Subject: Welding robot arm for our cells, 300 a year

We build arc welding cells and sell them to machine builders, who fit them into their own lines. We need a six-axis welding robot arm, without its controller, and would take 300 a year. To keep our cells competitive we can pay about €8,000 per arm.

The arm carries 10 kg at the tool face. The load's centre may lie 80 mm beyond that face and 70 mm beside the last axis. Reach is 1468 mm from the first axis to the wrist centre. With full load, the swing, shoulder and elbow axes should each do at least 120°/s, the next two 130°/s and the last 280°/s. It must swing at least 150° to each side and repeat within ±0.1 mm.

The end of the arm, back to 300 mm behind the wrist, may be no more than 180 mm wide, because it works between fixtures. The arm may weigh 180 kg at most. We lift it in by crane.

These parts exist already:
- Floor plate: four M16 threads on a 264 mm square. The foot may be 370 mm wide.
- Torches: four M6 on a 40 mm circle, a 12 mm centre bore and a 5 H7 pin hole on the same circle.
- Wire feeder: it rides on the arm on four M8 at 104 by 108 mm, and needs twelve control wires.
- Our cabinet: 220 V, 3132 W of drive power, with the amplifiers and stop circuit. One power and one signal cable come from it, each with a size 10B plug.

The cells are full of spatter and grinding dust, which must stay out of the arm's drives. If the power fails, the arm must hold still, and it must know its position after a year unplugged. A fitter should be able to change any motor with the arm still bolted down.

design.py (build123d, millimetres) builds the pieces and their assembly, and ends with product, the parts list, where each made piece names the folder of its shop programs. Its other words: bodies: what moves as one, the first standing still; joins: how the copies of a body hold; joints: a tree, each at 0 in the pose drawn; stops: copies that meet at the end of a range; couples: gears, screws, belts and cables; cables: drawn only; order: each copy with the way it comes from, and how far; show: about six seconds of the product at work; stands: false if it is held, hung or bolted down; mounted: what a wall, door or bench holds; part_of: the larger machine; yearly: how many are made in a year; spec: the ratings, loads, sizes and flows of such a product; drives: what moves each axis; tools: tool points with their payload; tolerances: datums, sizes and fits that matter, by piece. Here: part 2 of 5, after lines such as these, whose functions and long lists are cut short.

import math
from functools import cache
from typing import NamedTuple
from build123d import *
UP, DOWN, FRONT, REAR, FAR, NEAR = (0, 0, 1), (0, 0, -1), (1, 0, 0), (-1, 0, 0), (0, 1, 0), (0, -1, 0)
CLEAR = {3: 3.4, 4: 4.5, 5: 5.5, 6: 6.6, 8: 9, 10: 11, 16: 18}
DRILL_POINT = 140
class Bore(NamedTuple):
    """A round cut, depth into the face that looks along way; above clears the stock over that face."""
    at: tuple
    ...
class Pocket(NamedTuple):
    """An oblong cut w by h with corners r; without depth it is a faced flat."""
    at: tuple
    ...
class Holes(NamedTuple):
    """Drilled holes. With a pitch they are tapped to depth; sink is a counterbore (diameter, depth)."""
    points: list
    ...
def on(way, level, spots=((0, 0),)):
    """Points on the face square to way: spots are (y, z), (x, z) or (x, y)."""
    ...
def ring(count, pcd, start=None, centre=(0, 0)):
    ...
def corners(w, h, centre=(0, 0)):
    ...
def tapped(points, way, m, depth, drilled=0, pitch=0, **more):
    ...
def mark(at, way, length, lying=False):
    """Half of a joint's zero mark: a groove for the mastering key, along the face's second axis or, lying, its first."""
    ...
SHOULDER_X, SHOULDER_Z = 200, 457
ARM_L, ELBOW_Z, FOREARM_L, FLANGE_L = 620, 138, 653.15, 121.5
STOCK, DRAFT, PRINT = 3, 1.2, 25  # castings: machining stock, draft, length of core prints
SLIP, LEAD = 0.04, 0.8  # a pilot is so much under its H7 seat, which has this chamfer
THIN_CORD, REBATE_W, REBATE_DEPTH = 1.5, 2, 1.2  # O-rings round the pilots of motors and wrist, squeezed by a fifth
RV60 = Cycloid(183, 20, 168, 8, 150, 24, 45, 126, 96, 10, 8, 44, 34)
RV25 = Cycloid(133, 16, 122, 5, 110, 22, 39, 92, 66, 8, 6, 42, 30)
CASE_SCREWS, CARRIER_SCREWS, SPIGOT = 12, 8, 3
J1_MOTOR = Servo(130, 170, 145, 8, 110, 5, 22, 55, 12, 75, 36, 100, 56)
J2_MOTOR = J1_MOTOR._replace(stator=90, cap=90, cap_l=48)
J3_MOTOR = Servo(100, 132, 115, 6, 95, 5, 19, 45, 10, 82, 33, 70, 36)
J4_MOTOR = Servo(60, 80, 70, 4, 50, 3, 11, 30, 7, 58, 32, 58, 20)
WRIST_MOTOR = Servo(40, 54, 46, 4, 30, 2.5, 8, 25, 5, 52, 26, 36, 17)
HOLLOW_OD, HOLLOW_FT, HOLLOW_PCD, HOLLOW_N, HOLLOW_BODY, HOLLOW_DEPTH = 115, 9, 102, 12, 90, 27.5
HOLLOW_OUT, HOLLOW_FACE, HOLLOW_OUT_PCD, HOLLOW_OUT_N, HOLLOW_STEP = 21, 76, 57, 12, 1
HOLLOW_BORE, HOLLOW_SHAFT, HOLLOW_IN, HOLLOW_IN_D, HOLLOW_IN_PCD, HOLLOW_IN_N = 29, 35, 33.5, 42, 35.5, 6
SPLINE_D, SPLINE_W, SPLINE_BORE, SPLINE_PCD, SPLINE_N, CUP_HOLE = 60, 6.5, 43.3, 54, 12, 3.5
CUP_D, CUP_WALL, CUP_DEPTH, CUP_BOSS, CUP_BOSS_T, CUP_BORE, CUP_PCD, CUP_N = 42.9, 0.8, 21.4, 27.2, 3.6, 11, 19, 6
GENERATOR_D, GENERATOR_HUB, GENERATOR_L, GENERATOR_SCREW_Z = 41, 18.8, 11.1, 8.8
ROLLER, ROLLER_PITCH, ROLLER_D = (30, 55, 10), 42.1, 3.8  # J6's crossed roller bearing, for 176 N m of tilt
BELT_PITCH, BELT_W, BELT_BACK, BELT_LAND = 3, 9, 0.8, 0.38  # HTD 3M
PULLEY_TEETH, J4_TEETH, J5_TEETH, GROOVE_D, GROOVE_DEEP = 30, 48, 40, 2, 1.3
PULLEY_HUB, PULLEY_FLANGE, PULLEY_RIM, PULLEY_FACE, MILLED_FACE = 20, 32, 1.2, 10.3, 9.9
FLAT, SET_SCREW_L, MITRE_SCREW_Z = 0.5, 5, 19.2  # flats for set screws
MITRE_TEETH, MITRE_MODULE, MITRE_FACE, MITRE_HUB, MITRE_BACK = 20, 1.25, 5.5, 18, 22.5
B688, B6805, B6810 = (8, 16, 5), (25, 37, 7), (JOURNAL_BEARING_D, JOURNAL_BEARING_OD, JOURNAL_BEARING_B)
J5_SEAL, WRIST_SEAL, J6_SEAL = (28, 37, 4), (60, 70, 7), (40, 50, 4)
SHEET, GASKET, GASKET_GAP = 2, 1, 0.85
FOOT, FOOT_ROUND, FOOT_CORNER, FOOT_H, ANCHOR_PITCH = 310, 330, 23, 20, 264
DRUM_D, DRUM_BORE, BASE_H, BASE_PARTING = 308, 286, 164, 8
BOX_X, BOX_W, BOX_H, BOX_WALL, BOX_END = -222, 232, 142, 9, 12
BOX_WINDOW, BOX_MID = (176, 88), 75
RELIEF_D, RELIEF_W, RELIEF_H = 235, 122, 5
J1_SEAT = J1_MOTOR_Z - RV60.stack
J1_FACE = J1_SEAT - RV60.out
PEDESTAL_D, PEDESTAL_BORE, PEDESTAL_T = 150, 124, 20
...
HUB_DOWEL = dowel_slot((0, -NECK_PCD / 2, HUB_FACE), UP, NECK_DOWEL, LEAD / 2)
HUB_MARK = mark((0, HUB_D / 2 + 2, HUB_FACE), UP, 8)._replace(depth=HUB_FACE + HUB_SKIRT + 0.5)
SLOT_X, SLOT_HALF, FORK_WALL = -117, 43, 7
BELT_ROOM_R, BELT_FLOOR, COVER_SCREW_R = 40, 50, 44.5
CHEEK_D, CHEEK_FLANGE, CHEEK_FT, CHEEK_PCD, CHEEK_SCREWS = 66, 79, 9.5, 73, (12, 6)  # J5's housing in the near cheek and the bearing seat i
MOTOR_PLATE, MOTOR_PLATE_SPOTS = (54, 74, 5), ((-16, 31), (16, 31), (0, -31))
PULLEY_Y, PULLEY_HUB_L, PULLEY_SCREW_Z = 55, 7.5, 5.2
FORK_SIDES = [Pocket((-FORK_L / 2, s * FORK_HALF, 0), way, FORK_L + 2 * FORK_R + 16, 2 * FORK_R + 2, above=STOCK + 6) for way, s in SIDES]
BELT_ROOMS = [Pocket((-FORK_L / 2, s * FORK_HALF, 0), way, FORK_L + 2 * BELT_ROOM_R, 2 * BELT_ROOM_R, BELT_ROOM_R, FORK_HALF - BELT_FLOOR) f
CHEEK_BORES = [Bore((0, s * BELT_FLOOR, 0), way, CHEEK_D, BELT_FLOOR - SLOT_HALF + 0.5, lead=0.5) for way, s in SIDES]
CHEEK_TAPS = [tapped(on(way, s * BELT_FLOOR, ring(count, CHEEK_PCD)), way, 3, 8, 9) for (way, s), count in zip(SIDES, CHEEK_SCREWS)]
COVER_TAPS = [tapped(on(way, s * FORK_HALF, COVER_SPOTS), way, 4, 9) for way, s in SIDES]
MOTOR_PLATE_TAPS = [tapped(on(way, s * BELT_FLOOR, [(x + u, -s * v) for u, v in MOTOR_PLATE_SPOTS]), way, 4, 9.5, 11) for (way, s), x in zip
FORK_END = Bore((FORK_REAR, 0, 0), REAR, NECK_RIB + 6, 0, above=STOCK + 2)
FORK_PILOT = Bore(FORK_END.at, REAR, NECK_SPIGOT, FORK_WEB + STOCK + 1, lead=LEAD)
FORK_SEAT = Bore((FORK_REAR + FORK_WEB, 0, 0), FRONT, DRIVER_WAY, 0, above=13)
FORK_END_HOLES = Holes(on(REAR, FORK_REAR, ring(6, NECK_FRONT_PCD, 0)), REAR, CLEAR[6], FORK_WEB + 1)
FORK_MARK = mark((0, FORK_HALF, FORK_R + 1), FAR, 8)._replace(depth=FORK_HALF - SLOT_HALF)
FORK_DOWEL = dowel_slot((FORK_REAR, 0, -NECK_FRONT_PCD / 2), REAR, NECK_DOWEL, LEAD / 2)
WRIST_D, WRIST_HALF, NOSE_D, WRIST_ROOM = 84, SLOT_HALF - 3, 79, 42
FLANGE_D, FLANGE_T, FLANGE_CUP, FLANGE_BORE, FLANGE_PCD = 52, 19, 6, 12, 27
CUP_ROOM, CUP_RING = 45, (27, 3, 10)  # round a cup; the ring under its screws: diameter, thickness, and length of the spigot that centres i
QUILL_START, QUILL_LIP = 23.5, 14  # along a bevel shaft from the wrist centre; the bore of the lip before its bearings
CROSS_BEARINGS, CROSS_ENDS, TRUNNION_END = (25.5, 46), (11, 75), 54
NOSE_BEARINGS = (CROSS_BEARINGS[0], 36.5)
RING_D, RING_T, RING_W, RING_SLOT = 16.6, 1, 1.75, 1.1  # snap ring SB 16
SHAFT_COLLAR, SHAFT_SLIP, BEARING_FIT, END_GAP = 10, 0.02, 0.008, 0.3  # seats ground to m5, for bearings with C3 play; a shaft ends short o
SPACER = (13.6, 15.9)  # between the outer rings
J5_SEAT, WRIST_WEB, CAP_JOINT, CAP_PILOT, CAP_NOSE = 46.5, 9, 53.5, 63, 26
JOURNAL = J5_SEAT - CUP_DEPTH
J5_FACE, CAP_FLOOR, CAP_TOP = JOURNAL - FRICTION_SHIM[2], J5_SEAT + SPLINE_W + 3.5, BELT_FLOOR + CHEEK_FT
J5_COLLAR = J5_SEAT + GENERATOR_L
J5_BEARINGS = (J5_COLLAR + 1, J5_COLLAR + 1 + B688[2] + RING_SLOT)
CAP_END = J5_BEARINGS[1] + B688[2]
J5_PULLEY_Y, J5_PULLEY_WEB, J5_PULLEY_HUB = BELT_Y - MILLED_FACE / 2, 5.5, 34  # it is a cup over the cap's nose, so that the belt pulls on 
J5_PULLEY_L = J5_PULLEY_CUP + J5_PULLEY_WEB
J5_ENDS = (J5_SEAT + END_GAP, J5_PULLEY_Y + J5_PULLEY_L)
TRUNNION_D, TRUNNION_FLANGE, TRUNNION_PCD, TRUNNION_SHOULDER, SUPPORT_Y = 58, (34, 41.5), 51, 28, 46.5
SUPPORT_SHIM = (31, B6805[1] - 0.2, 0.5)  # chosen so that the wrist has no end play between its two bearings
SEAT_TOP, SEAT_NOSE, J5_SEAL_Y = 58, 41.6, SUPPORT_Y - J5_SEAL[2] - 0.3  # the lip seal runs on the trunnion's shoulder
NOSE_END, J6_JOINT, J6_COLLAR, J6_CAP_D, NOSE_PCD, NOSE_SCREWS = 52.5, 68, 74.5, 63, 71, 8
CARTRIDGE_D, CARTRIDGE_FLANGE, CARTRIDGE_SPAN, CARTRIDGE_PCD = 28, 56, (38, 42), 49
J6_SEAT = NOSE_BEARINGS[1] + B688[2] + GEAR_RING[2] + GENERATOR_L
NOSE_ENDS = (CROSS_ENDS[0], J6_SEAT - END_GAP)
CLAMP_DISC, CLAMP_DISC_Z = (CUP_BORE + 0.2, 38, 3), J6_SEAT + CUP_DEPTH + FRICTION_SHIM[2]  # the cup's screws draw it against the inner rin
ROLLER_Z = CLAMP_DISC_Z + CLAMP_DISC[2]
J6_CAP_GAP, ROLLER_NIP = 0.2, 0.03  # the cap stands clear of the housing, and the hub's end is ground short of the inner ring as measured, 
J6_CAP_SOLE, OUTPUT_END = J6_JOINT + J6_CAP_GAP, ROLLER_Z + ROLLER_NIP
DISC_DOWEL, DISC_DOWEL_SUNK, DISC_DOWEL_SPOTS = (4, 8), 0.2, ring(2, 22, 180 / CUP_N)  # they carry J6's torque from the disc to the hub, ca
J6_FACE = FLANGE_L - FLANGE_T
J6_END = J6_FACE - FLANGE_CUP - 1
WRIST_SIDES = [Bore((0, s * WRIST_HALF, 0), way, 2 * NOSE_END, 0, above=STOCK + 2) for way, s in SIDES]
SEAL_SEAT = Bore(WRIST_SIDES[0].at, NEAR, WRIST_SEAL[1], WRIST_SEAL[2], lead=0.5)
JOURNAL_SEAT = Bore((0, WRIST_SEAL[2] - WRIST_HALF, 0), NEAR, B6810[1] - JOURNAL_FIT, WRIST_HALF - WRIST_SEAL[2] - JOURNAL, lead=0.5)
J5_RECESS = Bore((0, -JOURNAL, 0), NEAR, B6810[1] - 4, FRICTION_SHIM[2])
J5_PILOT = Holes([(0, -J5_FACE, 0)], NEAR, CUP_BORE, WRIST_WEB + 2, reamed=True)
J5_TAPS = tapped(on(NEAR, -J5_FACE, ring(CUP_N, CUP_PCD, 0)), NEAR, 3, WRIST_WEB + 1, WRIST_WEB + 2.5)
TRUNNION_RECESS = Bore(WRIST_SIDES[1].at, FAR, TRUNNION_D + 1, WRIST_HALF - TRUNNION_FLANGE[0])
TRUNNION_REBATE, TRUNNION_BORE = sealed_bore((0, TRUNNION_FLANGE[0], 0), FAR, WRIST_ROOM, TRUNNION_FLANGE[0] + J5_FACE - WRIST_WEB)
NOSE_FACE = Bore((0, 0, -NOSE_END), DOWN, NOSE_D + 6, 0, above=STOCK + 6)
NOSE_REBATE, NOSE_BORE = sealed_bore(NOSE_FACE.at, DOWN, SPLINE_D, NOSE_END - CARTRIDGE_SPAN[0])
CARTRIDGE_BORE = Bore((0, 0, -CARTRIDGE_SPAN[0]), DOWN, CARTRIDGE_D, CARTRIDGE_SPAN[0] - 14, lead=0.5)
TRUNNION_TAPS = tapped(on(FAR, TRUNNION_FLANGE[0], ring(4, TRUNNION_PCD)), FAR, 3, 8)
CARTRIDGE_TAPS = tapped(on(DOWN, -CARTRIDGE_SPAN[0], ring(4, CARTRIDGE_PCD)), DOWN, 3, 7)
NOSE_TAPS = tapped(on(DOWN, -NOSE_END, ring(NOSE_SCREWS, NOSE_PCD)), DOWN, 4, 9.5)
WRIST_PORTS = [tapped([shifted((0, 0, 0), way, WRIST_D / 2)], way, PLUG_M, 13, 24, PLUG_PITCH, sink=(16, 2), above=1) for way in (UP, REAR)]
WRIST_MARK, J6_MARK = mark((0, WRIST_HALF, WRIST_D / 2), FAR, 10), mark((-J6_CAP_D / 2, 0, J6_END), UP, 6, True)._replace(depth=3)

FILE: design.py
J5_SPLINE_TAPS, J6_SPLINE_TAPS = (tapped(on(way, seat, ring(SPLINE_N, SPLINE_PCD, 0)), way, 3, 8.5) for way, seat in ((UP, J5_SEAT), (DOWN, J6_SEAT)))
J6_HOUSING_HOLES = Holes(on(DOWN, NOSE_END, ring(NOSE_SCREWS, NOSE_PCD)), DOWN, CLEAR[4], J6_JOINT - NOSE_END + 0.3)
J6_CAP_HOLES = Holes(on(UP, J6_COLLAR, ring(NOSE_SCREWS, NOSE_PCD)), UP, CLEAR[4], J6_COLLAR - J6_JOINT + 0.3)
CUP_RING_HOLES, CLAMP_DISC_HOLES = (Holes(on(UP, t, ring(CUP_N, CUP_PCD, 0)), UP, CLEAR[3], t + 0.3) for t in (CUP_RING[1], CLAMP_DISC[2]))
CLAMP_DISC_DOWELS = Holes(on(UP, CLAMP_DISC[2], DISC_DOWEL_SPOTS), UP, DISC_DOWEL[0], CLAMP_DISC[2] + 1.5, reamed=True)
OUTPUT_DOWELS = Holes(on(DOWN, OUTPUT_END, DISC_DOWEL_SPOTS), DOWN, DISC_DOWEL[0], 6, reamed=True)
OUTPUT_CUP_TAPS = tapped(on(DOWN, OUTPUT_END, ring(CUP_N, CUP_PCD, 0)), DOWN, 3, 6.5)
OUTPUT_TAPS = tapped(on(UP, J6_FACE, ring(6, FLANGE_PCD, 0)), UP, 4, 8.1, 9.2)
J5_PULLEY_TAP = tapped([(J5_TEETH * BELT_PITCH / (2 * math.pi), 0, J5_PULLEY_L - J5_PULLEY_WEB / 2)], FRONT, 3, 16.5, 18, sink=(3.4, 7))
# Tool face: four M6 on 40, bore 12 +0.05, pin 5 H7. Its counterbores are 8, to keep a wall beside the threads
FLANGE_HOLES = Holes(on(UP, FLANGE_T, ring(6, FLANGE_PCD, 0)), UP, CLEAR[4], FLANGE_T + 0.5, sink=(8, 6))
FLANGE_TAPS = tapped(on(UP, FLANGE_T, ring(4, 40)), UP, 6, 12)
FLANGE_PIN = Holes([(0, 20, FLANGE_T)], UP, 5, 6.5, reamed=True)
FLANGE_MARK = mark((-FLANGE_D / 2, 0, -FLANGE_CUP), DOWN, 8, True)

GROMMET = (6, 44, 50, 2)  # bores, groove, rim, thickness of a rim; J3's plugs pass its hole
PLATE_HOLES = tapped(on(DOWN, -PLATE_T, [*(s for y in SOCKET_Y for s in corners(*SOCKET_PITCH, (y, BOX_MID))), EARTH, *HATCH_SPOTS]), DOWN, 4, PLATE_T + 2, PLATE_T + 3)
MOUNT_CUTS = [Pocket((MOUNT_X, MOUNT_Y + 10, MOUNT_LEG_Z + 10), FRONT, 40, 20, 0, MOUNT_X - J4_MOTOR_AT[0] - MOUNT_T), MOUNT_LEG_TAPS, MOUNT_BORE, MOUNT_MOTOR_TAPS, GUARD_TAPS]
MOTOR_PLATE_HOLES = tapped(on(DOWN, 0, ring(2, WRIST_MOTOR.pcd, 45)), DOWN, WRIST_MOTOR.m, MOTOR_PLATE[2] + 2, MOTOR_PLATE[2] + 3)
CROSS_FLATS, NOSE_FLATS, J5_FLATS = ([Pocket((B688[0] / 2, 0, (end + to) / 2 + (end - to) / abs(end - to) / 2), FRONT, 12, abs(end - to) + 1, 0, FLAT, 1) for end, to in zip(ends, reach)]
                                     for ends, reach in ((CROSS_ENDS, (MITRE_BACK - 0.5, PULLEY_Y - 1)), (NOSE_ENDS, (MITRE_BACK - 0.5, J6_SEAT - GENERATOR_L)), (J5_ENDS, (J5_COLLAR - 0.4, CAP_END + 1.2))))
NOSE_SHAFT_TAP, J5_SHAFT_TAP = tapped([(0, 0, NOSE_ENDS[1])], UP, 4, 10), tapped([(0, 0, J5_ENDS[0])], DOWN, 4, 10)


# ---------------------------------------------------------------- turned profiles: (radius, z), bore first and then the outside back
def stepped(*steps):
    """A contour from (diameter, from, to) steps; a fourth and fifth number chamfer the step's start and end toward the axis (or, if negative, away)."""
    points = []
    for d, start, end, *edges in steps:
        first, last = (*edges, 0, 0)[:2]
        way = math.copysign(1, end - start)
        points += [(d / 2 - first, start), (d / 2, start + way * abs(first))] if first else [(d / 2, start)]
        points += [(d / 2, end - way * abs(last)), (d / 2 - last, end)] if last else [(d / 2, end)]
    return points


def ring_bore(start, groove, end):
    """The bore for 688 bearings, with the groove for a snap ring."""
    return stepped((B688[1], start, groove), (RING_D, groove, groove + RING_SLOT), (B688[1], groove + RING_SLOT, end, 0, -0.5))


def quill(bearings, end):
    """A bevel shaft's two bearings lie between a lip and the snap ring."""
    return stepped((QUILL_LIP, QUILL_START, bearings[0])) + ring_bore(bearings[0], bearings[1] + B688[2], end)


def bevel_shaft(ends, bearings):
    """A collar lies between its two bearing seats."""
    (low, high), plain, seat = bearings, B688[0] - SHAFT_SLIP, B688[0] + BEARING_FIT
    return [(0, ends[0]), (0, ends[1])] + stepped((plain, ends[1], high + B688[2] + 1, 0.5), (seat, high + B688[2], high), (SHAFT_COLLAR, high, low + B688[2]),
                                                  (seat, low + B688[2], low), (plain, low - 1, ends[0], 0, 0.5))


def rebated(d, face, end, gap=0):
    """A bore with the rebate for an O-ring; it begins a gap short of the mating face."""
    return stepped((d + 2 * REBATE_W, face + gap, face + REBATE_DEPTH), (d, face + REBATE_DEPTH, end, -LEAD / 2))


HUB_PROFILE = (stepped((HUB_SKIRT_BORE, -HUB_SKIRT, HUB_FACE - HUB_T), (HOLLOW_BODY + 2, HUB_FACE - HUB_T, -HUB_PILOT, -0.5), (HOLLOW_FACE, -HUB_PILOT, 0), (HOLLOW_SHAFT + 3, 0, 2), (TUBE_COLLAR, 2, HUB_WEB, 0, -0.5))
               + stepped((NECK_PILOT - SLIP, HUB_WEB, HUB_FACE, 0.5), (HUB_D, HUB_FACE, -HUB_SKIRT, 0.5, 1)))
TUBE_PROFILE = (stepped((TUBE_BORE, HUB_WEB - TUBE_L, HUB_WEB + TUBE_FLANGE[1], -0.5, -1))
                + stepped((TUBE_FLANGE[0], HUB_WEB + TUBE_FLANGE[1], HUB_WEB), (TUBE_COLLAR - 0.1, HUB_WEB, 2.5, 0, 0.5), (TUBE_D, 2.5, HUB_WEB - TUBE_L)))
TRUNNION_PROFILE = quill(CROSS_BEARINGS, TRUNNION_END) + stepped((B6805[0] + BEARING_FIT, TRUNNION_END, SUPPORT_Y, 0.5), (TRUNNION_SHOULDER, SUPPORT_Y, TRUNNION_FLANGE[1], 0.5),
                                                                 (TRUNNION_D, *TRUNNION_FLANGE[::-1], 0.5, 0.5), (WRIST_ROOM - SLIP, TRUNNION_FLANGE[0], QUILL_START, 0, 0.8))
CARTRIDGE_END = NOSE_BEARINGS[1] + B688[2] + 2.5
CARTRIDGE_PROFILE = quill(NOSE_BEARINGS, CARTRIDGE_END) + stepped((CARTRIDGE_D, CARTRIDGE_END, CARTRIDGE_SPAN[1], 0.3), (CARTRIDGE_FLANGE, *CARTRIDGE_SPAN[::-1], 0.5, 0.3),
                                                                  (CARTRIDGE_D - SLIP, CARTRIDGE_SPAN[0], QUILL_START, 0, 0.8))
SEAT_FLOOR = SUPPORT_Y + B6805[2] + SUPPORT_SHIM[2]
SEAT_PROFILE = (stepped((B6805[1], J5_SEAL_Y, SEAT_FLOOR, -0.5), (B6805[1] - 4, SEAT_FLOOR, SEAT_TOP))
                + stepped((CHEEK_FLANGE, SEAT_TOP, BELT_FLOOR, 0.5, 0.5), (CHEEK_D - SLIP, BELT_FLOOR, SUPPORT_Y - 1, 0, 0.5), (SEAT_NOSE, SUPPORT_Y - 1, J5_SEAL_Y, 0, 0.3)))
JOURNAL_END = JOURNAL + B6810[2]
J5_HOUSING_PROFILE = (stepped((CUP_ROOM, JOURNAL + 0.5, J5_SEAT, -0.3), (SPLINE_D, J5_SEAT, CAP_FLOOR - 0.2, 0, -0.3))
                      + stepped((CAP_PILOT - SLIP, CAP_FLOOR - 0.2, CAP_JOINT, 0.3), (CHEEK_FLANGE, CAP_JOINT, BELT_FLOOR, 0.3, 0.3), (CHEEK_D - SLIP, BELT_FLOOR, SLOT_HALF + 0.5, 0, 0.5),
                                (WRIST_SEAL[0], SLOT_HALF + 0.5, JOURNAL_END + 0.5, 0, 0.8), (B6810[0] + 4, JOURNAL_END + 0.5, JOURNAL_END), (B6810[0] - SHAFT_SLIP, JOURNAL_END, JOURNAL + 0.5, 0, 0.5)))
J5_CAP_PROFILE = (rebated(CAP_PILOT, CAP_JOINT, CAP_FLOOR) + stepped((GENERATOR_HUB + 2, CAP_FLOOR, J5_COLLAR + 0.5)) + [(B688[1] / 2 + 0.3, J5_COLLAR + 0.5)] + ring_bore(J5_COLLAR + 0.8, J5_BEARINGS[0] + B688[2], CAP_END)
                  + stepped((CAP_NOSE, CAP_END, CAP_TOP, 0.5), (CHEEK_FLANGE, CAP_TOP, CAP_JOINT, 0.5, 0.3)))
J6_HOUSING_PROFILE = (stepped((SPLINE_D, NOSE_END, J6_SEAT, -0.3), (CUP_ROOM, J6_SEAT, ROLLER_Z, 0, -0.3))
                      + stepped((ROLLER[1] - SLIP, ROLLER_Z, J6_JOINT, 0.5), (NOSE_D, J6_JOINT, NOSE_END, 0.5, 0.5)))
ROLLER_END = ROLLER_Z + ROLLER[2]
J6_CAP_PROFILE = (rebated(ROLLER[1], J6_JOINT, ROLLER_END, J6_CAP_GAP) + stepped((J6_SEAL[1], ROLLER_END, J6_END, 0, -0.3))
                  + stepped((J6_CAP_D, J6_END, J6_COLLAR, 1), (NOSE_D, J6_COLLAR, J6_CAP_SOLE, 0.5, 0.5)))
OUTPUT_DRILL, OUTPUT_WELL = CUP_BORE - 1, (3, 5)  # the cup ring's spigot ends in it: depth bored and drilled
OUTPUT_PROFILE = (stepped((CUP_BORE, OUTPUT_END, OUTPUT_END + OUTPUT_WELL[0], -0.3), (OUTPUT_DRILL, OUTPUT_END + OUTPUT_WELL[0], OUTPUT_END + OUTPUT_WELL[1]))
                  + [(0, OUTPUT_END + OUTPUT_WELL[1] + OUTPUT_DRILL / 2 / math.tan(math.radians(DRILL_POINT / 2))), (0, J6_FACE)]
                  + stepped((J6_SEAL[0] - SLIP, J6_FACE, ROLLER_END, 0.8), (ROLLER[0] - SHAFT_SLIP, ROLLER_END, OUTPUT_END, 0, 0.5)))
CUP_RING_PROFILE = [(0, -CUP_RING[2]), (0, CUP_RING[1])] + stepped((CUP_RING[0], CUP_RING[1], 0, 0.3, 0.5), (CUP_BORE - SHAFT_SLIP, 0, -CUP_RING[2], 0, 0.5))
CLAMP_DISC_PROFILE = stepped((CLAMP_DISC[0], 0, CLAMP_DISC[2]), (CLAMP_DISC[1], CLAMP_DISC[2], 0, 0.3, 0.3))
PIN_PROFILE = [(0, PIN_TIP), (0, PIN_TOP)] + stepped((PIN_D - 0.1, PIN_TOP, PIN_GROOVE[2], 1), (PIN_GROOVE[0], *PIN_GROOVE[:0:-1]), (PIN_D - 0.1, PIN_GROOVE[1], PIN_TIP, 0, 1))
CROSS_SHAFT_PROFILE, NOSE_SHAFT_PROFILE = bevel_shaft(CROSS_ENDS, CROSS_BEARINGS), bevel_shaft(NOSE_ENDS, NOSE_BEARINGS)
J5_SHAFT_PROFILE = [(0, J5_ENDS[0]), (0, J5_ENDS[1])] + stepped((B688[0] - SHAFT_SLIP, J5_ENDS[1], CAP_END + 1, 0.5), (B688[0] + BEARING_FIT, CAP_END, J5_BEARINGS[0]),
                                                                (SHAFT_COLLAR, J5_BEARINGS[0], J5_COLLAR), (B688[0] - SHAFT_SLIP, J5_COLLAR, J5_ENDS[0], 0, 0.5))
SPACER_PROFILE, NOSE_SPACER_PROFILE = (stepped((SPACER[0], 0, high - low - B688[2]), (SPACER[1], high - low - B688[2], 0, 0.2, 0.2)) for low, high in (CROSS_BEARINGS, NOSE_BEARINGS))
FLANGE_PROFILE = stepped((J6_SEAL[0], -FLANGE_CUP, 0, -0.5), (FLANGE_BORE, 0, FLANGE_T, 0, -0.3)) + stepped((FLANGE_D, FLANGE_T, -FLANGE_CUP, 1, 0.5))
# What the lathe takes off the neck: flange and pilot at the rear; spigot and way in front.
NECK_FAR = HUB_D
NECK_TURNINGS = [[(0, -9), (NECK_FAR, -9), (NECK_FAR, NECK_FLANGE), (HUB_D / 2, NECK_FLANGE), (HUB_D / 2, 0.5), (HUB_D / 2 - 0.5, 0), *stepped((NECK_PILOT, 0, SPIGOT + 1, -0.5)), (0, SPIGOT + 1)],
                 stepped((NECK_COLLAR, NECK_FLANGE, NECK_FLANGE + NECK_RELIEF), (2 * NECK_FAR, NECK_FLANGE + NECK_RELIEF, NECK_FLANGE)),
                 [(0, NECK_L + 9), (0, NECK_L - NECK_WEB - 2), (NECK_WAY / 2, NECK_L - NECK_WEB - 2),
                  (NECK_WAY / 2, NECK_L + SPIGOT - 0.5), *stepped((NECK_SPIGOT - SLIP, NECK_L + SPIGOT - 0.5, NECK_L, 0.5)), (NECK_FAR, NECK_L), (NECK_FAR, NECK_L + 9)]]

# What the mill takes off each casting, in the order of cutting.
BASE_CUTS = [DRAIN_HOLES, BASE_SOLE, FOOT_PINS, CLAMP_TAPS, EARTH_TAP, PEDESTAL_HOLES, BASE_RIM, PEDESTAL_TOP, PEDESTAL_SEAT, PEDESTAL_WELL, PEDESTAL_DOWEL, BASE_MARK,
             ANCHOR_HOLES, BASE_BACK, PLATE_TAPS, PEDESTAL_PORT]

TURRET_CUTS = [HOOD_SEAT, SHOULDER_LIP, J2_RECESS, J2_BORE, DRUM_EYE_SEAT, SHOULDER_MARK, J2_CASE_TAPS, J2_STOP_TAPS, J2_PAD, J2_REBATE, J2_PILOT, DISC_EYE_SEAT, J2_MOTOR_TAPS, J2_PORT, J1_STOP_TAP,
               J1_SEAT_FACE, DISC_UNDER, J1_BORE, HARNESS_WAY, DISC_WINDOW, PIN_ROOM, DISC_MARK, J1_PAD, J1_REBATE, J1_PILOT, DISC_SEAT, J1_CASE_TAPS, HOOD_BOLT_HOLES, PIN_SOCKET, HANGER_TAPS,
               J1_MOTOR_TAPS, J1_PORT, DISC_TAPS, *EYE_TAPS]
HOOD_CUTS = [HOOD_RIM, HOOD_COVER_TAPS, HOOD_SOLE, HOOD_WAY, HOOD_FOOT_TAPS, HOOD_WINDOW, HOOD_EYE_TAP, HOOD_GLAND]
ARM_CUTS = [ARM_FIXTURE, ARM_LAND, LOW_DISH, TOP_DISH, LOW_HOLES, TOP_HOLES, *HUB_PORTS, ARM_LID_TAPS, CLIP_TAPS, RISER_TAPS, ARM_EARTH_TAP, LOW_CUP, LOW_STEP, LOW_SEAT, TOP_STEP, TOP_SEAT, *ARM_MARKS,
            LOW_DOWEL, TOP_DOWEL, J3_STOP_TAPS]
ELBOW_CUTS = [ELBOW_PAD, PAD_TAPS, SIDE_RIM, MOUNT_PAD, ELBOW_LIP, J3_RECESS, J3_BORE, J3_LUG_FACE, ELBOW_MARK, J3_CASE_TAPS, SIDE_TAPS, J3_PAD, J3_REBATE, J3_PILOT, USER_FACE, J3_MOTOR_TAPS, USER_TAPS, USER_WAY,
              REAR_FACE, J4_WINDOW, REAR_TAPS, J3_PORT, BARREL_FACE, J4_BORE, BARREL_MARK, *MOUNT_SEATS, *MOUNT_SLOTS, J4_CASE_TAPS, ELBOW_GLAND, BOX_DRAIN, P_CLIP_TAP]
FORK_CUTS = [*FORK_SIDES, *BELT_ROOMS, *CHEEK_BORES, FORK_MARK, *CHEEK_TAPS, *COVER_TAPS, *MOTOR_PLATE_TAPS, FORK_END, FORK_PILOT, FORK_SEAT, FORK_END_HOLES, FORK_DOWEL]
WRIST_CUTS = [*WRIST_SIDES, SEAL_SEAT, JOURNAL_SEAT, J5_RECESS, J5_PILOT, J5_TAPS, TRUNNION_RECESS, TRUNNION_REBATE, TRUNNION_BORE, WRIST_MARK, TRUNNION_TAPS,
              NOSE_FACE, NOSE_REBATE, NOSE_BORE, CARTRIDGE_BORE, CARTRIDGE_TAPS, NOSE_TAPS, *WRIST_PORTS]


# ---------------------------------------------------------------- modelling helpers
LOW = (Align.CENTER, Align.CENTER, Align.MIN)
HIGH = (Align.CENTER, Align.CENTER, Align.MAX)


def plane(at, way):
    """The plane through a point that looks along way, with x along X where it can be."""
    return Plane(at, x_dir=FAR if way[0] else FRONT, z_dir=way)


def side(y):
    """A plane for sketches in (x, z); it looks toward the near side."""
    return plane((0, y, 0), NEAR)


def outline(points, radius=0, at=Plane.XY):
    """A polygon with rounded corners."""
    with BuildSketch() as sketch:
        Polygon(*points, align=None)
        if radius:
            fillet(sketch.vertices(), radius)
    return at * sketch.sketch


def turned(profile, at=Plane.XY):
    """The solid of a profile of (radius, z) about the plane's normal."""
    with BuildPart(mode=Mode.PRIVATE) as part:
        with BuildSketch(Plane.XZ):
            Polygon(*profile, align=None)
        revolve(axis=Axis.Z)
    return at * part.part


def drafted(sketch, way, length, draft=DRAFT, edge=0):
    """A sketch drawn out along way with draft, and its far edges rounded."""
    face = sketch.face()
    with BuildPart(mode=Mode.PRIVATE) as part:
        extrude(face if face.normal_at().dot(Vector(way)) > 0 else -face, amount=length, taper=draft)
        if edge:
            fillet(part.faces().sort_by(Axis((0, 0, 0), way))[-1].edges(), edge)
    return part.part


def roof(pull, way, start, end, reach):
    """A slab from start to end along way, thinning with draft to both sides of the parting."""
    fall = reach * math.tan(math.radians(DRAFT))
    at = Plane((0, 0, 0), x_dir=pull, z_dir=Vector(pull).cross(Vector(way)))
    with BuildPart(mode=Mode.PRIVATE) as part:
        extrude(outline([(0, start), (reach, start + fall), (reach, end - fall), (0, end), (-reach, end - fall), (-reach, start + fall)], at=at), amount=500, both=True)
    return part.part


def blend(part, *others, radius):
    """Adds solids to the part being built, and fillets the corners that they make with it."""
    before = part.part
    add(list(others))
    if radius:
        fillet(new_edges(before, *others, combined=part.part), radius)


def cutter(cut):
    """The room that a Bore, a Pocket or one of the Holes takes, with its face on z = 0."""
    if isinstance(cut, Pocket):
        with BuildPart(mode=Mode.PRIVATE) as room:
            with BuildSketch(Plane.XY.offset(-cut.depth)):
                if not cut.r:
                    Rectangle(cut.w, cut.h)
                elif 2 * cut.r < min(cut.w, cut.h):
                    RectangleRounded(cut.w, cut.h, cut.r)
                else:
                    SlotOverall(max(cut.w, cut.h), 2 * cut.r, rotation=90 * (cut.h > cut.w))
            extrude(amount=cut.depth + cut.above)
            if cut.lead:
                with BuildSketch():
                    SlotOverall(max(cut.w, cut.h) + 2 * cut.lead, 2 * (cut.r + cut.lead), rotation=90 * (cut.h > cut.w))
                extrude(amount=-cut.lead, taper=45)
        return room.part
    r = cut.d / 2
    if isinstance(cut, Bore):
        mouth = [(r, -cut.lead), (r + cut.lead, 0)] if cut.lead else [(r, cut.above)]
        return turned([(cut.island / 2, -cut.depth), (r, -cut.depth), *mouth, (cut.island / 2, cut.above)])
    drill, deep = (round(cut.d - cut.pitch, 1) / 2, cut.drilled) if cut.pitch else (r, cut.depth)
    point = drill / math.tan(math.radians(cut.point / 2)) * (drill < 12.5)
    thread = [(drill, -cut.depth), (r, -cut.depth)] if cut.pitch else []
    mouth = [(r, -cut.sink[1]), (cut.sink[0] / 2, -cut.sink[1]), (cut.sink[0] / 2, cut.above)] if cut.sink else [(r, cut.above)]
    return turned([(0, -deep - point), (drill, -deep), *thread, *mouth, (0, cut.above)])


def machine(*cuts):
    """Takes the cuts out of the part being built."""
    for cut in cuts:
        tool = cutter(cut)
        add([plane(at, cut.way) * tool for at in (cut.points if isinstance(cut, Holes) else [cut.at])], mode=Mode.SUBTRACT)


def finished(outside, cores, cuts):
    """A casting: its outer body less its cores, then machined."""
    with BuildPart(mode=Mode.PRIVATE) as part:
        add(outside)
        for core in cores:
            add(core, mode=Mode.SUBTRACT)
        machine(*cuts)
    return part.part


def inset(points, by):
    """The corners of an anticlockwise polygon, moved inward."""
    moved = []
    for a, b, c in zip(points[-1:] + points[:-1], points, points[1:] + points[:1]):
        u, v = (Vector(b) - Vector(a)).normalized(), (Vector(c) - Vector(b)).normalized()
        moved.append(tuple(Vector(b) + Vector(UP).cross(u + v) * by / (1 + u.dot(v)))[:2])
    return moved


# ---------------------------------------------------------------- base
@cache
def base_outside():
    level = Plane.XY.offset(BASE_PARTING)
    with BuildSketch(level) as foot:
        RectangleRounded(FOOT, FOOT, FOOT_CORNER)
        Circle(FOOT_ROUND / 2)
        fillet([v for v in foot.vertices() if abs(math.hypot(v.X, v.Y) - FOOT_ROUND / 2) < 0.01 and min(abs(v.X), abs(v.Y)) > 1], 60)
    with BuildSketch(level) as drum:
        Circle(DRUM_D / 2 + 1)
    with BuildSketch(Plane.XY.offset(-STOCK)) as relief:  # the foot stands on two pads
        Circle(RELIEF_D / 2)
        Rectangle(RELIEF_W, 2 * FOOT)
    box = outline(corners(2 * STOCK - BOX_X, BOX_W, (BOX_X / 2 - STOCK, 0)), 13, level)
    with BuildPart(mode=Mode.PRIVATE) as shoe:
        add(drafted(foot.sketch, UP, FOOT_H - BASE_PARTING, 3, 3))
        blend(shoe, turned([(0, BASE_PARTING), (DRUM_D / 2 + 1, BASE_PARTING), (DRUM_D / 2, FOOT_H + 8), (0, FOOT_H + 8)]), radius=4)
    with BuildPart() as base:
        add(drafted(drum.sketch, UP, BASE_H + STOCK - BASE_PARTING))
        blend(base, drafted(box, UP, BOX_H - BASE_PARTING, edge=8), radius=6)
        add(shoe.part)
        add(drafted(foot.sketch, DOWN, BASE_PARTING + STOCK, 3))
        add(drafted(relief.sketch, UP, STOCK + RELIEF_H, 30), mode=Mode.SUBTRACT)
    return base.part


def stop_lug():
    """J1's stop: a short lug on a shelf that spreads its load into the drum's wall."""
    (inner, width, top), (span, under, level), wall, root = STOP_LUG, STOP_SHELF, DRUM_BORE / 2, 2.5
    mirrored = lambda half: half + [(x, -y) for x, y in half[::-1]]
    with BuildPart(mode=Mode.PRIVATE) as lug:
        extrude(outline(mirrored([(-inner, width / 2 + 4), (9 - wall, span / 2), (-3 - wall, span / 2)]), 2, Plane.XY.offset(under)), amount=level - under, dir=UP)
        extrude(outline(mirrored([(-inner, width / 2), (3 - wall, width / 2), (-3 - wall, width / 2 + 8)]), 2, Plane.XY.offset(level)), amount=top - level, dir=UP)
        with BuildSketch(Plane.YZ.offset(-inner - 2)):
            with Locations((0, level + root / 2)):
                Rectangle(width + 2 * root, root)
            with Locations((0, level + root)), GridLocations(width + 2 * root, 0, 2, 1):
                Circle(root, mode=Mode.SUBTRACT)
        extrude(amount=inner - wall)
    return lug.part


@cache
def base_cores():
    """The ring round the pedestal with the connector box, and the room under the pedestal."""
    bore, pedestal, top, under = DRUM_BORE / 2, PEDESTAL_D / 2, J1_FACE + SPIGOT + STOCK, J1_FACE - PEDESTAL_T - 2
    box_l = -BOX_X - BOX_END - pedestal - 20
    with BuildPart() as upper:
        add(turned([(pedestal, FOOT_H), (bore, FOOT_H), (bore, BASE_H + STOCK + PRINT), (0, BASE_H + STOCK + PRINT), (0, top), (pedestal, top)]))
        fillet(upper.faces().sort_by(Axis.Z)[0].edges(), 6)
        with BuildPart(mode=Mode.PRIVATE) as box:
            with Locations((BOX_X + BOX_END + box_l / 2, 0, FOOT_H)):
                Box(box_l, BOX_W - 2 * BOX_WALL - 4, BOX_H - BOX_WALL - FOOT_H, align=LOW)
            fillet(box.edges(), 4)
        add(box.part)
        extrude(outline(corners(*BOX_WINDOW), 8, plane((BOX_X + BOX_END + 1, 0, BOX_MID), REAR)), amount=BOX_END + STOCK + PRINT)
        add(stop_lug(), mode=Mode.SUBTRACT)
        extrude(outline(corners(PORT_BOSS[1], PORT_BOSS[1]), 5, plane(PEDESTAL_PORT.points[0], REAR)), amount=-8, mode=Mode.SUBTRACT)
    with BuildPart() as lower:
        with Locations((0, 0, under)):
            Cylinder(PEDESTAL_BORE / 2, under + PRINT, align=HIGH)
        fillet(lower.faces().sort_by(Axis.Z)[-1].edges(), 4)
    return [upper.part, lower.part]


def make_base():
    return finished(base_outside(), base_cores(), BASE_CUTS)


def make_connector_plate():
    """Flat in (y, z) of the base, z = 0 on the box's gasket."""
    with BuildPart() as plate:
        with BuildSketch():
            with Locations((0, BOX_MID)):
                RectangleRounded(PLATE_W, PLATE_H, 6)
            with Locations(*[(y, BOX_MID) for y in SOCKET_Y]):
                RectangleRounded(*SOCKET_CUT, 2, mode=Mode.SUBTRACT)
            with Locations((BOARD_Y, BOX_MID)):
                RectangleRounded(BOARD[0] + 4, BOARD[1] + 4, 3, mode=Mode.SUBTRACT)
            with Locations(*[p[1:] for p in PLATE_TAPS.points]):
                Circle(CLEAR[5] / 2, mode=Mode.SUBTRACT)
        extrude(amount=-PLATE_T)
        machine(PLATE_HOLES)
    return plate.part


def make_plate_gasket():
    """Flat like the connector plate; the tips of the hatch's screws end in its small holes."""
    with BuildPart() as gasket:
        with BuildSketch():
            with Locations((0, BOX_MID)):
                RectangleRounded(PLATE_W - 1, PLATE_H - 1, 5.5)
                RectangleRounded(BOX_WINDOW[0] + 1, BOX_WINDOW[1] + 1, 8.5, mode=Mode.SUBTRACT)
            for m, spots in ((5, [p[1:] for p in PLATE_TAPS.points]), (4, HATCH_SPOTS)):
                with Locations(*spots):
                    Circle(CLEAR[m] / 2, mode=Mode.SUBTRACT)
        extrude(amount=GASKET)
    return gasket.part


def make_hatch_gasket():
    with BuildPart() as gasket:
        with BuildSketch():
            with Locations((BOARD_Y, BOX_MID)):
                RectangleRounded(HATCH[0] - 1, HATCH[1] - 1, 4.5)
                RectangleRounded(BOARD[0] + 5, BOARD[1] + 5, 3.5, mode=Mode.SUBTRACT)
            with Locations(*HATCH_SPOTS):
                Circle(CLEAR[4] / 2, mode=Mode.SUBTRACT)
        extrude(amount=GASKET)
    return gasket.part


def make_battery_hatch():
    """It comes off with the board on it, so the cell is changed with the cabinet plugged in."""
    with BuildPart() as hatch:
        with BuildSketch():
            with Locations((BOARD_Y, BOX_MID)):
                RectangleRounded(*HATCH, 5)
            for m, spots in ((4, HATCH_SPOTS), (3, corners(*BOARD_PITCH, (BOARD_Y, BOX_MID)))):
                with Locations(*spots):
                    Circle(CLEAR[m] / 2, mode=Mode.SUBTRACT)
        extrude(amount=-SHEET)
    return hatch.part


# ---------------------------------------------------------------- turret
def stop_boss(top, way, length):
    return turned([(0, -length), (STOP_BOSS / 2 + 0.5, -length), (STOP_BOSS / 2, 0), (0, 0)], plane(top, way))


@cache
def turret_outside():
    r, hub = SHOULDER_D / 2, plane((SHOULDER_X, 0, SHOULDER_Z), FAR)
    cheek = outline(CHEEK, 14, side(0))
    lug = outline(corners(ZERO_LUG[0], 40, (SHOULDER_X, SHOULDER_Z + ZERO_LUG[1] - 20)), 6, side(0))
    eye_lug = outline(corners(*EYE_LUG, (DRUM_EYE[0], DRUM_EYE[2] + STOCK - EYE_LUG[1] / 2)), 4, side(0))
    with BuildPart(mode=Mode.PRIVATE) as disc:
        Cylinder(DISC_D / 2, SHOULDER_Z, arc_size=180, align=(Align.CENTER, Align.MIN, Align.CENTER))
        add(roof(FAR, UP, DISC_LOW - 2 * STOCK - 1, DISC_TOP, DISC_D / 2 + 1), mode=Mode.INTERSECT)
        fillet(disc.edges().filter_by(GeomType.ELLIPSE).sort_by(Axis.Z)[-1], 6)
        mirror(about=Plane.XZ)
    with BuildPart(mode=Mode.PRIVATE) as seat:
        Cylinder(SEAT_RING / 2, SHOULDER_Z)
        add(roof(FAR, UP, J1_SEAT - STOCK - 2, DISC_LOW + 10, DISC_D / 2), mode=Mode.INTERSECT)
    with BuildPart(mode=Mode.PRIVATE) as drum:
        add(turned([(0, SEAM_Y - STOCK), (r, SEAM_Y - STOCK), (r + 1, 0), (r - 0.5, SHOULDER_FAR), (0, SHOULDER_FAR)], hub))
        fillet(drum.faces().sort_by(Axis.Y)[-1].edges(), 8)
    with BuildPart(mode=Mode.PRIVATE) as haunch:
        add(turned([(0, CHEEK_FAR - 12), (SHOULDER_BLEND + 25, CHEEK_FAR - 12), (SHOULDER_BLEND, CHEEK_FAR), (r - 4, SHOULDER_FAR - 6), (0, SHOULDER_FAR - 6)], hub))
        add(drafted(cheek, FAR, SHOULDER_FAR), mode=Mode.INTERSECT)
    with BuildPart() as turret:
        add([drafted(cheek, NEAR, -CHEEK_NEAR, edge=10), drafted(cheek, FAR, CHEEK_FAR, edge=10)])
        blend(turret, disc.part, radius=5)
        blend(turret, drum.part, radius=4)
        add([seat.part, haunch.part])
        add([drafted(boss, way, length, edge=2) for boss in (lug, eye_lug) for way, length in ((NEAR, -CHEEK_NEAR), (FAR, 4))])
        add([stop_boss(spot, NEAR, 14) for spot in J2_STOP_TAPS.points])
    return turret.part


def seat_core(unit, motor, skirt, lip, far):
    """The core of a reducer's seat, in the reducer's own coordinates: its recess, both pilots and the motor's skirt."""
    steps = [(skirt / 2, -far - PRINT), (skirt / 2, -unit.stack - STOCK), (motor.pilot / 2 - STOCK, -unit.stack - STOCK), (motor.pilot / 2 - STOCK, STOCK - unit.back - 1),
             (unit.pilot / 2 - STOCK, STOCK - unit.back - 1), (unit.pilot / 2 - STOCK, STOCK), (unit.od / 2 - STOCK, STOCK), (unit.od / 2 - STOCK, lip + STOCK + PRINT)]
    return turned([(0, steps[0][1]), *steps, (0, steps[-1][1])])


@cache
def turret_cores():
    """The seats of J1 and J2, and the room in the cheek."""
    floor, wide, narrow = J1_SEAT + RV60.back - STOCK, RV60.pilot / 2 - STOCK, J1_MOTOR.pilot / 2 - STOCK
    first = turned([(0, J1_SEAT - PRINT - 5), (wide, J1_SEAT - PRINT - 5), (wide, floor), (narrow, floor), (narrow, DISC_TOP + PRINT), (0, DISC_TOP + PRINT)])
    second = plane((SHOULDER_X, J2_SEAT, SHOULDER_Z), NEAR) * seat_core(RV60, J2_MOTOR, SKIRT_D, J2_SEAT - SEAM_Y, SHOULDER_FAR - J2_SEAT)
    with BuildPart() as room:
        extrude(outline(CHEEK_ROOM, 8, side(CHEEK_FAR - CHEEK_WALL)), amount=CHEEK_FAR - CHEEK_NEAR - 2 * CHEEK_WALL)
        fillet(room.faces().filter_by(Axis.Y).edges(), 5)
        with Locations(plane(*on(FAR, 0, [CORE_HOLE]), FAR)):
            Cylinder(CORE_HOLE_D / 2, CHEEK_FAR + 2 * PRINT, align=LOW)
    return [first, second, room.part]


def make_turret():
    return finished(turret_outside(), turret_cores(), TURRET_CUTS)


def make_disc_cover():
    with BuildPart() as cover:
        with BuildSketch():
            with Locations(DISC_COVER_AT[:2]):
                SlotOverall(*DISC_COVER[::-1], rotation=90)
            with Locations(*DISC_SPOTS):
                Circle(CLEAR[4] / 2, mode=Mode.SUBTRACT)
        extrude(amount=SHEET)
    return cover.part


def make_disc_gasket():
    with BuildPart() as gasket:
        with BuildSketch():
            with Locations(DISC_COVER_AT[:2]):
                SlotOverall(DISC_COVER[1] - 1, DISC_COVER[0] - 1, rotation=90)
                SlotOverall(DISC_WINDOW.h + 1, DISC_WINDOW.w + 1, rotation=90, mode=Mode.SUBTRACT)
            with Locations(*DISC_SPOTS):
                Circle(CLEAR[4] / 2, mode=Mode.SUBTRACT)
        extrude(amount=GASKET)
    return gasket.part


def make_stop_pin():
    return turned(PIN_PROFILE)


@cache
def hood_outside():
    rim = outline([(x, z - 2 * STOCK * (z == HOOD_Z)) for x, z in HOOD], 8, side(HOOD_NEAR - STOCK))
    return drafted(rim, FAR, HOOD_FAR - HOOD_NEAR + STOCK, edge=4)

@cache
def hood_cores():
    room = [(x, max(z, HOOD_Z + HOOD_FLOOR)) for x, z in inset(HOOD, HOOD_WALL + 2)]
    with BuildPart() as core:
        extrude(outline(room, 5, side(HOOD_FAR - HOOD_WALL)), amount=HOOD_FAR - HOOD_WALL - HOOD_NEAR + STOCK + PRINT)
        fillet(core.faces().sort_by(Axis.Y)[-1].edges(), 4)
        with BuildSketch(side(HOOD_NEAR - STOCK)):
            with Locations(*HOOD_SPOTS):
                Circle(7.5)
        extrude(amount=-22, mode=Mode.SUBTRACT)
        with Locations((*EYE, HOOD[3][1] - 29)):  # the eye bolt's boss
            Cylinder(13, 29, align=LOW, mode=Mode.SUBTRACT)
            Box(20, 20, 29, align=(Align.CENTER, Align.MIN, Align.MIN), mode=Mode.SUBTRACT)
    return [core.part]


def make_hood():
    return finished(hood_outside(), hood_cores(), HOOD_CUTS)


def lid(points, radius, spots, thickness, window=None):
    """A flat cover, or with a window its gasket, with holes for M4 screws."""
    with BuildPart() as sheet:
        with BuildSketch():
            add(outline(points, radius))
            if window:
                add(outline(window, radius), mode=Mode.SUBTRACT)
                with Locations(*spots):
                    Circle(6.5)
            with Locations(*spots):
                Circle(CLEAR[4] / 2, mode=Mode.SUBTRACT)
        extrude(amount=thickness)
    return sheet.part


def make_hood_cover():
    return lid(inset(HOOD, 0.5), 7, HOOD_SPOTS, SHEET)


def make_hood_gasket():
    return lid(inset(HOOD, 0.5), 7, HOOD_SPOTS, GASKET, inset(HOOD, HOOD_WALL + 2))


# ---------------------------------------------------------------- upper arm
def tapering(halves, start=0, end=ARM_L, less=0):
    """Corners of a stretch of a strip whose half width runs from halves[0] at J2 to halves[1] at J3."""
    low, top = (halves[0] + (halves[1] - halves[0]) * z / ARM_L - less for z in (start, end))
    return [(-low, start), (low, start), (top, end), (-top, end)]


def arm_lid_corners():
    return [(-ARM_LID_HALF[0], ARM_LID[0]), (ARM_LID_HALF[0], ARM_LID[0]), (ARM_LID_HALF[1], ARM_LID[1]), (-ARM_LID_HALF[1], ARM_LID[1])]


def rim_edge(edge):
    """True for an edge that runs round the arm's outline, not across or through it."""
    way = edge % 0.5
    return abs(way.Y) < 0.9 and not (edge.geom_type == GeomType.LINE and abs(way.X) > 0.999)


@cache
def arm_outside():
    with BuildSketch(side(ARM_PARTING)) as plan:
        Circle(LOW_HUB / 2)
        with Locations((0, ARM_L)):
            Circle(TOP_HUB / 2)
        Polygon(*tapering(ARM_HALF), align=None)
        fillet([v for v in plan.vertices() if 1 < v.Y < ARM_L - 1], ARM_FLARE)
    with BuildSketch(Plane.YZ) as height:  # the shaft is deeper than the hubs, and ramps down to them
        Polygon((0, -LOW_HUB), (0, ARM_L + TOP_HUB), (TOP_HUB_Y, ARM_L + TOP_HUB), (TOP_HUB_Y, TOP_RAMP[1]), (ARM_OUT, TOP_RAMP[0]),
                (ARM_OUT, LOW_RAMP[1]), (LOW_HUB_Y, LOW_RAMP[0]), (LOW_HUB_Y, -LOW_HUB), align=None)
        fillet([v for v in height.vertices() if 0 < v.Y < ARM_L], 28)
    with BuildSketch(Plane.YZ) as waist:  # between the hubs the inner face stands back
        Polygon((ARM_OUT, ARM_L + TOP_HUB), (ARM_OUT, -LOW_HUB), (ARM_IN, -LOW_HUB), *zip((ARM_IN, ARM_WAIST, ARM_WAIST, ARM_IN), WAIST_RAMPS), (ARM_IN, ARM_L + TOP_HUB), align=None)
        fillet([v for v in waist.vertices() if 0 < v.Y < ARM_L], 40)
    with BuildPart(mode=Mode.PRIVATE) as back:
        add(drafted(plan.sketch, FAR, ARM_IN - ARM_PARTING + 1))
        extrude(waist.sketch, amount=LOW_HUB, both=True, mode=Mode.INTERSECT)
        fillet([e for e in back.edges() if e.center().Y > ARM_WAIST - 0.01 and rim_edge(e)], 3)
    with BuildPart(mode=Mode.PRIVATE) as trough:
        extrude(outline(tapering(TROUGH_HALF, 0, ARM_L), 0, side(LOW_HUB_Y)), amount=50, taper=-2)
        fillet(trough.faces().sort_by(Axis.Y)[-1].edges().filter_by(lambda e: e.length > ARM_L / 2), 4)
        for spot in ARM_SPOTS:
            add(turned([(0, -1), (8, -1), (6.5, 51), (0, 51)], plane(*on(NEAR, LOW_HUB_Y, [spot]), NEAR)), mode=Mode.SUBTRACT)
    with BuildPart() as arm:
        add(drafted(plan.sketch, NEAR, ARM_PARTING - ARM_OUT + 1))
        extrude(height.sketch, amount=LOW_HUB, both=True, mode=Mode.INTERSECT)
        fillet([e for e in arm.edges() if e.center().Y < TOP_HUB_Y + 0.01 and rim_edge(e)], ARM_EDGE)
        add(back.part)
        add(drafted(outline(arm_lid_corners(), 4, side(ARM_OUT + 1)), NEAR, STOCK + 1.5, 3))
        add(trough.part, mode=Mode.SUBTRACT)
        add([stop_boss(spot, FAR, 20) for spot in J3_STOP_TAPS.points])
    return arm.part


@cache
def arm_cores():
    """The closed box behind the trough, and the cups of both hubs."""
    with BuildPart() as room:
        extrude(outline(tapering(ARM_HALF, *ARM_ROOM, ARM_WALL + 2), 12, side(ARM_WAIST - ARM_WALL)), amount=ARM_WAIST - LOW_HUB_Y - 2 * ARM_WALL)
        fillet(room.faces().filter_by(Axis.Y).edges(), 5)
        with BuildSketch(side(LOW_HUB_Y + ARM_WALL + 1)):
            with Locations(*[(0, z) for z in ARM_WINDOWS]):
                SlotOverall(ARM_WINDOW[1], ARM_WINDOW[0], rotation=90)
        extrude(amount=ARM_WALL + 1 + PRINT)
    cups = []
    for step, seat in ((LOW_STEP, LOW_SEAT), (TOP_STEP, TOP_SEAT)):
        r = step.d / 2 - STOCK
        cups.append(turned([(0, STOCK - step.depth), (r, STOCK - step.depth), (r, PRINT), (0, PRINT)], plane(step.at, FAR)))
    return [room.part, *cups]


def make_upper_arm():
    return finished(arm_outside(), arm_cores(), ARM_CUTS)


def make_arm_cover():
    return lid(arm_lid_corners(), 4, ARM_SPOTS, ARM_LID_T)


# ---------------------------------------------------------------- elbow
def raw(points):
    """The elbow's outline with stock on its rear and top."""
    return [(x - STOCK * (x == ELBOW_REAR), z + STOCK * (z == ELBOW_TOP or x == ELBOW_REAR and z > ELBOW_LOW)) for x, z in points]


@cache
def elbow_outside():
    r, barrel, grow = ELBOW_D / 2, BARREL_D / 2, -SIDE_Y * math.tan(math.radians(DRAFT))
    box = outline(inset(raw(SIDE_BOX), -grow), 8, side(0))
    web = inset(raw([(ELBOW_REAR, ELBOW_WEB[0][1]), *ELBOW_WEB, *SIDE_BOX[3:]]), -grow)
    web = outline(web, 8, side(0))
    (start, end), width, (foot, top) = BARREL_LUG
    lug = outline([(start, ELBOW_Z + foot), (end, ELBOW_Z + foot), (end, ELBOW_Z + top), (start, ELBOW_Z + top)], 3, side(0))
    bay = outline(inset([(ELBOW_REAR - STOCK, BAY_Z), (8, BAY_Z), (8, 170), (ELBOW_REAR - STOCK, 170)], -grow), 4, side(0))
    with BuildPart(mode=Mode.PRIVATE) as drum:
        add(turned([(0, SEAM_Y - STOCK), (r - 0.5, SEAM_Y - STOCK), (r + 0.5, 0), (r - 0.8, ELBOW_FAR), (0, ELBOW_FAR)], plane((0, 0, 0), FAR)))
        fillet(drum.faces().sort_by(Axis.Y)[-1].edges(), 2.5)
    with BuildPart(mode=Mode.PRIVATE) as nose:
        add(turned([(0, ELBOW_FRONT - 22), (barrel - 16, ELBOW_FRONT - 22), (barrel, ELBOW_FRONT - 4), (barrel, J4_SEAT + 9), (0, J4_SEAT + 9)], plane((0, *J4_AXIS), FRONT)))
        add(roof(FAR, FRONT, 0, J4_SEAT + STOCK + 1.5, BARREL_D), mode=Mode.INTERSECT)
    with BuildPart() as elbow:
        add([drafted(web, NEAR, -ELBOW_NEAR, edge=2), drafted(web, FAR, ELBOW_SIDE, edge=5)])
        blend(elbow, drum.part, radius=2.5)
        add([drafted(box, NEAR, STOCK - SIDE_Y), drafted(bay, NEAR, -BAY_Y)])
        add(nose.part)
        stop = outline(J3_LUG, 4, side(0))
        add([drafted(stop, NEAR, -ELBOW_NEAR - 0.5), drafted(stop, FAR, 4, edge=2)])
        add([drafted(lug, way, width / 2, 4, 2) for way in (NEAR, FAR)])
    return elbow.part


@cache
def elbow_cores():
    """The J3 seat; and the chamber with the side box, the motor's bay and the J4 seat."""
    first = plane((0, J3_SEAT, 0), NEAR) * seat_core(RV25, J3_MOTOR, ELBOW_SKIRT, J3_SEAT - SEAM_Y, ELBOW_FAR - J3_SEAT)
    room = inset(SIDE_BOX, ELBOW_WALL)
    rear, front, top = ELBOW_REAR + REAR_WALL, MOUNT_X - 2, ELBOW_TOP - ELBOW_WALL - 1
    chamber = [(rear, ELBOW_LOW), (74, ELBOW_LOW), (front, 126), (front, top), (rear, top)]
    bay = [(rear, BAY_Z + ELBOW_WALL), (20, BAY_Z + ELBOW_WALL), (20, top), (rear, top)]
    with BuildPart() as core:
        extrude(outline(chamber, 5, side(ELBOW_SIDE - ELBOW_WALL - 1)), amount=ELBOW_SIDE - ELBOW_NEAR - 2 * ELBOW_WALL - 2)
        fillet(core.faces().filter_by(Axis.Y).edges(), 3)
        extrude(outline([(min(x, MOUNT_X - 1), z) for x, z in room], 5, side(-12)), amount=-12 - SIDE_Y + STOCK + PRINT)
        with Locations((rear, BAY_Y, ELBOW_Z)):  # the rear wall is thicker under its plate
            Box(REAR_WALL, -BAY_Y, ELBOW_TOP, align=(Align.MAX, Align.MIN, Align.CENTER), mode=Mode.SUBTRACT)
        extrude(outline(bay, 3, side(-12)), amount=-12 - BAY_Y - BAY_WALL)
        with Locations(plane((SHAFT_ROOM[1], *J4_MOTOR_AT[1:]), REAR)):
            Cylinder(SHAFT_ROOM[0] / 2, ELBOW_WALL, align=LOW)
        with Locations(plane(P_CLIP_TAP.points[0], FAR)):  # the P-clip's boss
            Cylinder(7, ELBOW_SIDE, align=LOW, mode=Mode.SUBTRACT)
        with BuildSketch(side(SIDE_Y - STOCK)):
            with Locations(*SIDE_SPOTS):
                Circle(6.5)
        extrude(amount=-20, mode=Mode.SUBTRACT)
        with Locations(*on(UP, ELBOW_TOP - PAD_BOSS, PAD_SPOTS)):  # bosses under the feeder pad
            Cylinder(8, PAD_BOSS, align=LOW, mode=Mode.SUBTRACT)
        extrude(outline(corners(*REAR_WINDOW), 10, plane((ELBOW_REAR + 13, 0, REAR_MID), REAR)), amount=13 + STOCK + PRINT)
        way = HOLLOW_BODY / 2 - STOCK
        add(turned([(0, J4_BELT_X - 11.5), (way - 12, J4_BELT_X - 11.5), (way - 8, J4_BELT_X - 4.5), (way, front), (way, J4_SEAT + PRINT), (0, J4_SEAT + PRINT)], plane((0, *J4_AXIS), FRONT)))
    return [first, core.part]


def make_elbow_housing():
    return finished(elbow_outside(), elbow_cores(), ELBOW_CUTS)


@cache
def side_cover_outside():
    """y = 0 is its joint face."""
    rim, lip = outline(SIDE_BOX, 11, side(STOCK)), 4
    with BuildPart() as cover:
        add(drafted(rim, NEAR, STOCK + lip, 2))
        add(drafted(cover.faces().sort_by(Axis.Y)[0], NEAR, SIDE_COVER_H - lip, 25, 3))
    return cover.part


@cache
def side_cover_cores():
    return [drafted(outline(inset(SIDE_BOX, 13), 10, side(STOCK)), NEAR, STOCK + SIDE_COVER_H - 4.5, 15, 4)]


def make_elbow_cover():
    return finished(side_cover_outside(), side_cover_cores(), [SIDE_COVER_SOLE, *SIDE_COVER_NOTCHES, SIDE_COVER_HOLES])


def make_elbow_gasket():
    return lid(inset(SIDE_BOX, 0.5), 8, SIDE_SPOTS, GASKET, inset(SIDE_BOX, ELBOW_WALL + 1))


def make_rear_plate():
    """Flat in (y, z) of the elbow, z = 0 on the gasket of its rear face."""
    with BuildPart() as plate:
        with BuildSketch():
            add(outline(REAR_PLATE, 6))
            with Locations(*REAR_SPOTS):
                Circle(CLEAR[4] / 2, mode=Mode.SUBTRACT)
            with Locations((0, REAR_MID)):
                Circle(GROMMET[1] / 2, mode=Mode.SUBTRACT)
        extrude(amount=-SHEET)
    return plate.part


def make_rear_gasket():
    """Flat like the rear plate, and open over both windows behind it."""
    with BuildPart() as gasket:
        with BuildSketch():
            add(outline(inset(REAR_PLATE, 0.5), 5.5))
            with Locations((0, REAR_MID)):
                RectangleRounded(REAR_WINDOW[0] + 1, REAR_WINDOW[1] + 1, 10.5, mode=Mode.SUBTRACT)
            with Locations(J4_WINDOW.at[1:]):
                RectangleRounded(J4_WINDOW.w + 1, J4_WINDOW.h + 1, J4_WINDOW.r + 0.5, mode=Mode.SUBTRACT)
            with Locations(*REAR_SPOTS):
                Circle(CLEAR[4] / 2, mode=Mode.SUBTRACT)
        extrude(amount=GASKET)
    return gasket.part


def make_j4_motor_mount():
    x, y, z = J4_MOTOR_AT
    half = J4_MOTOR.w / 2
    with BuildPart() as mount:
        with BuildSketch(Plane.XY.offset(z - half)) as section:
            Polygon((x, MOUNT_Y), (MOUNT_X, MOUNT_Y), (MOUNT_X, MOUNT_Y + MOUNT_LEG), (x + MOUNT_T, MOUNT_Y + MOUNT_LEG), (x + MOUNT_T, y + half), (x, y + half), align=None)
        extrude(amount=J4_MOTOR.w)
        machine(*MOUNT_CUTS)
    return mount.part


def make_belt_guard():
    """Flat in (y, z) of the elbow. It lies on the motor's mount and parts the belt from the leads; the motor's pulley and the guide tube pass it."""
    with BuildPart() as guard:
        with BuildSketch():
            add(outline(GUARD, 4))
            for d, spots in ((GUARD_WAY, [J4_MOTOR_AT[1:]]), (TUBE_D + 6, [J4_AXIS]), (CLEAR[4], GUARD_SPOTS)):
                with Locations(*spots):
                    Circle(d / 2, mode=Mode.SUBTRACT)
        extrude(amount=SHEET)
    return guard.part


def groove_sketch(teeth):
    """The toothed rim of an HTD 3M pulley, with a groove on +x."""
    r = teeth * BELT_PITCH / (2 * math.pi) - BELT_LAND
    with BuildSketch(mode=Mode.PRIVATE) as rim:
        Circle(r)
        with PolarLocations(r - GROOVE_DEEP + GROOVE_D, teeth):
            SlotOverall(2 * GROOVE_D, GROOVE_D, mode=Mode.SUBTRACT)
    return rim.sketch


def make_j4_pulley():
    """z = 0 is its toothed end; the cup at the other end centres on the reducer's input."""
    with BuildPart() as pulley:
        extrude(groove_sketch(J4_TEETH), amount=MILLED_FACE)
        with Locations((0, 0, MILLED_FACE)):
            Cylinder(J4_PULLEY_HUB / 2, J4_PULLEY_L - MILLED_FACE, align=LOW)
        machine(Bore((0, 0, J4_PULLEY_L), UP, HOLLOW_IN_D, J4_PULLEY_CUP, lead=0.5), Bore((0, 0, 0), DOWN, HOLLOW_BORE, J4_PULLEY_L), J4_PULLEY_HOLES)
    return pulley.part


# ---------------------------------------------------------------- forearm
def make_forearm_hub():
    with BuildPart() as hub:
        add(turned(HUB_PROFILE))
        machine(HUB_HOLES, HUB_TAPS, TUBE_TAPS, HUB_DOWEL, HUB_MARK)
    return hub.part


def make_guide_tube():
    with BuildPart() as tube:
        add(turned(TUBE_PROFILE))
        machine(TUBE_HOLES)
    return tube.part


def neck_section(at):
    """A tube with four ribs along it."""
    with BuildSketch(mode=Mode.PRIVATE) as section:
        with PolarLocations(0, 4):
            Polygon((0, -NECK_RIB_W), (NECK_RIB / 2 + 2, -NECK_RIB_W / 2 + 1), (NECK_RIB / 2 + 2, NECK_RIB_W / 2 - 1), (0, NECK_RIB_W), align=None)
        Circle(NECK_RIB / 2, mode=Mode.INTERSECT)
        Circle(NECK_D / 2)
        fillet([v for v in section.vertices() if min(abs(v.X), abs(v.Y)) > 1], 3.5)
    return at * section.sketch
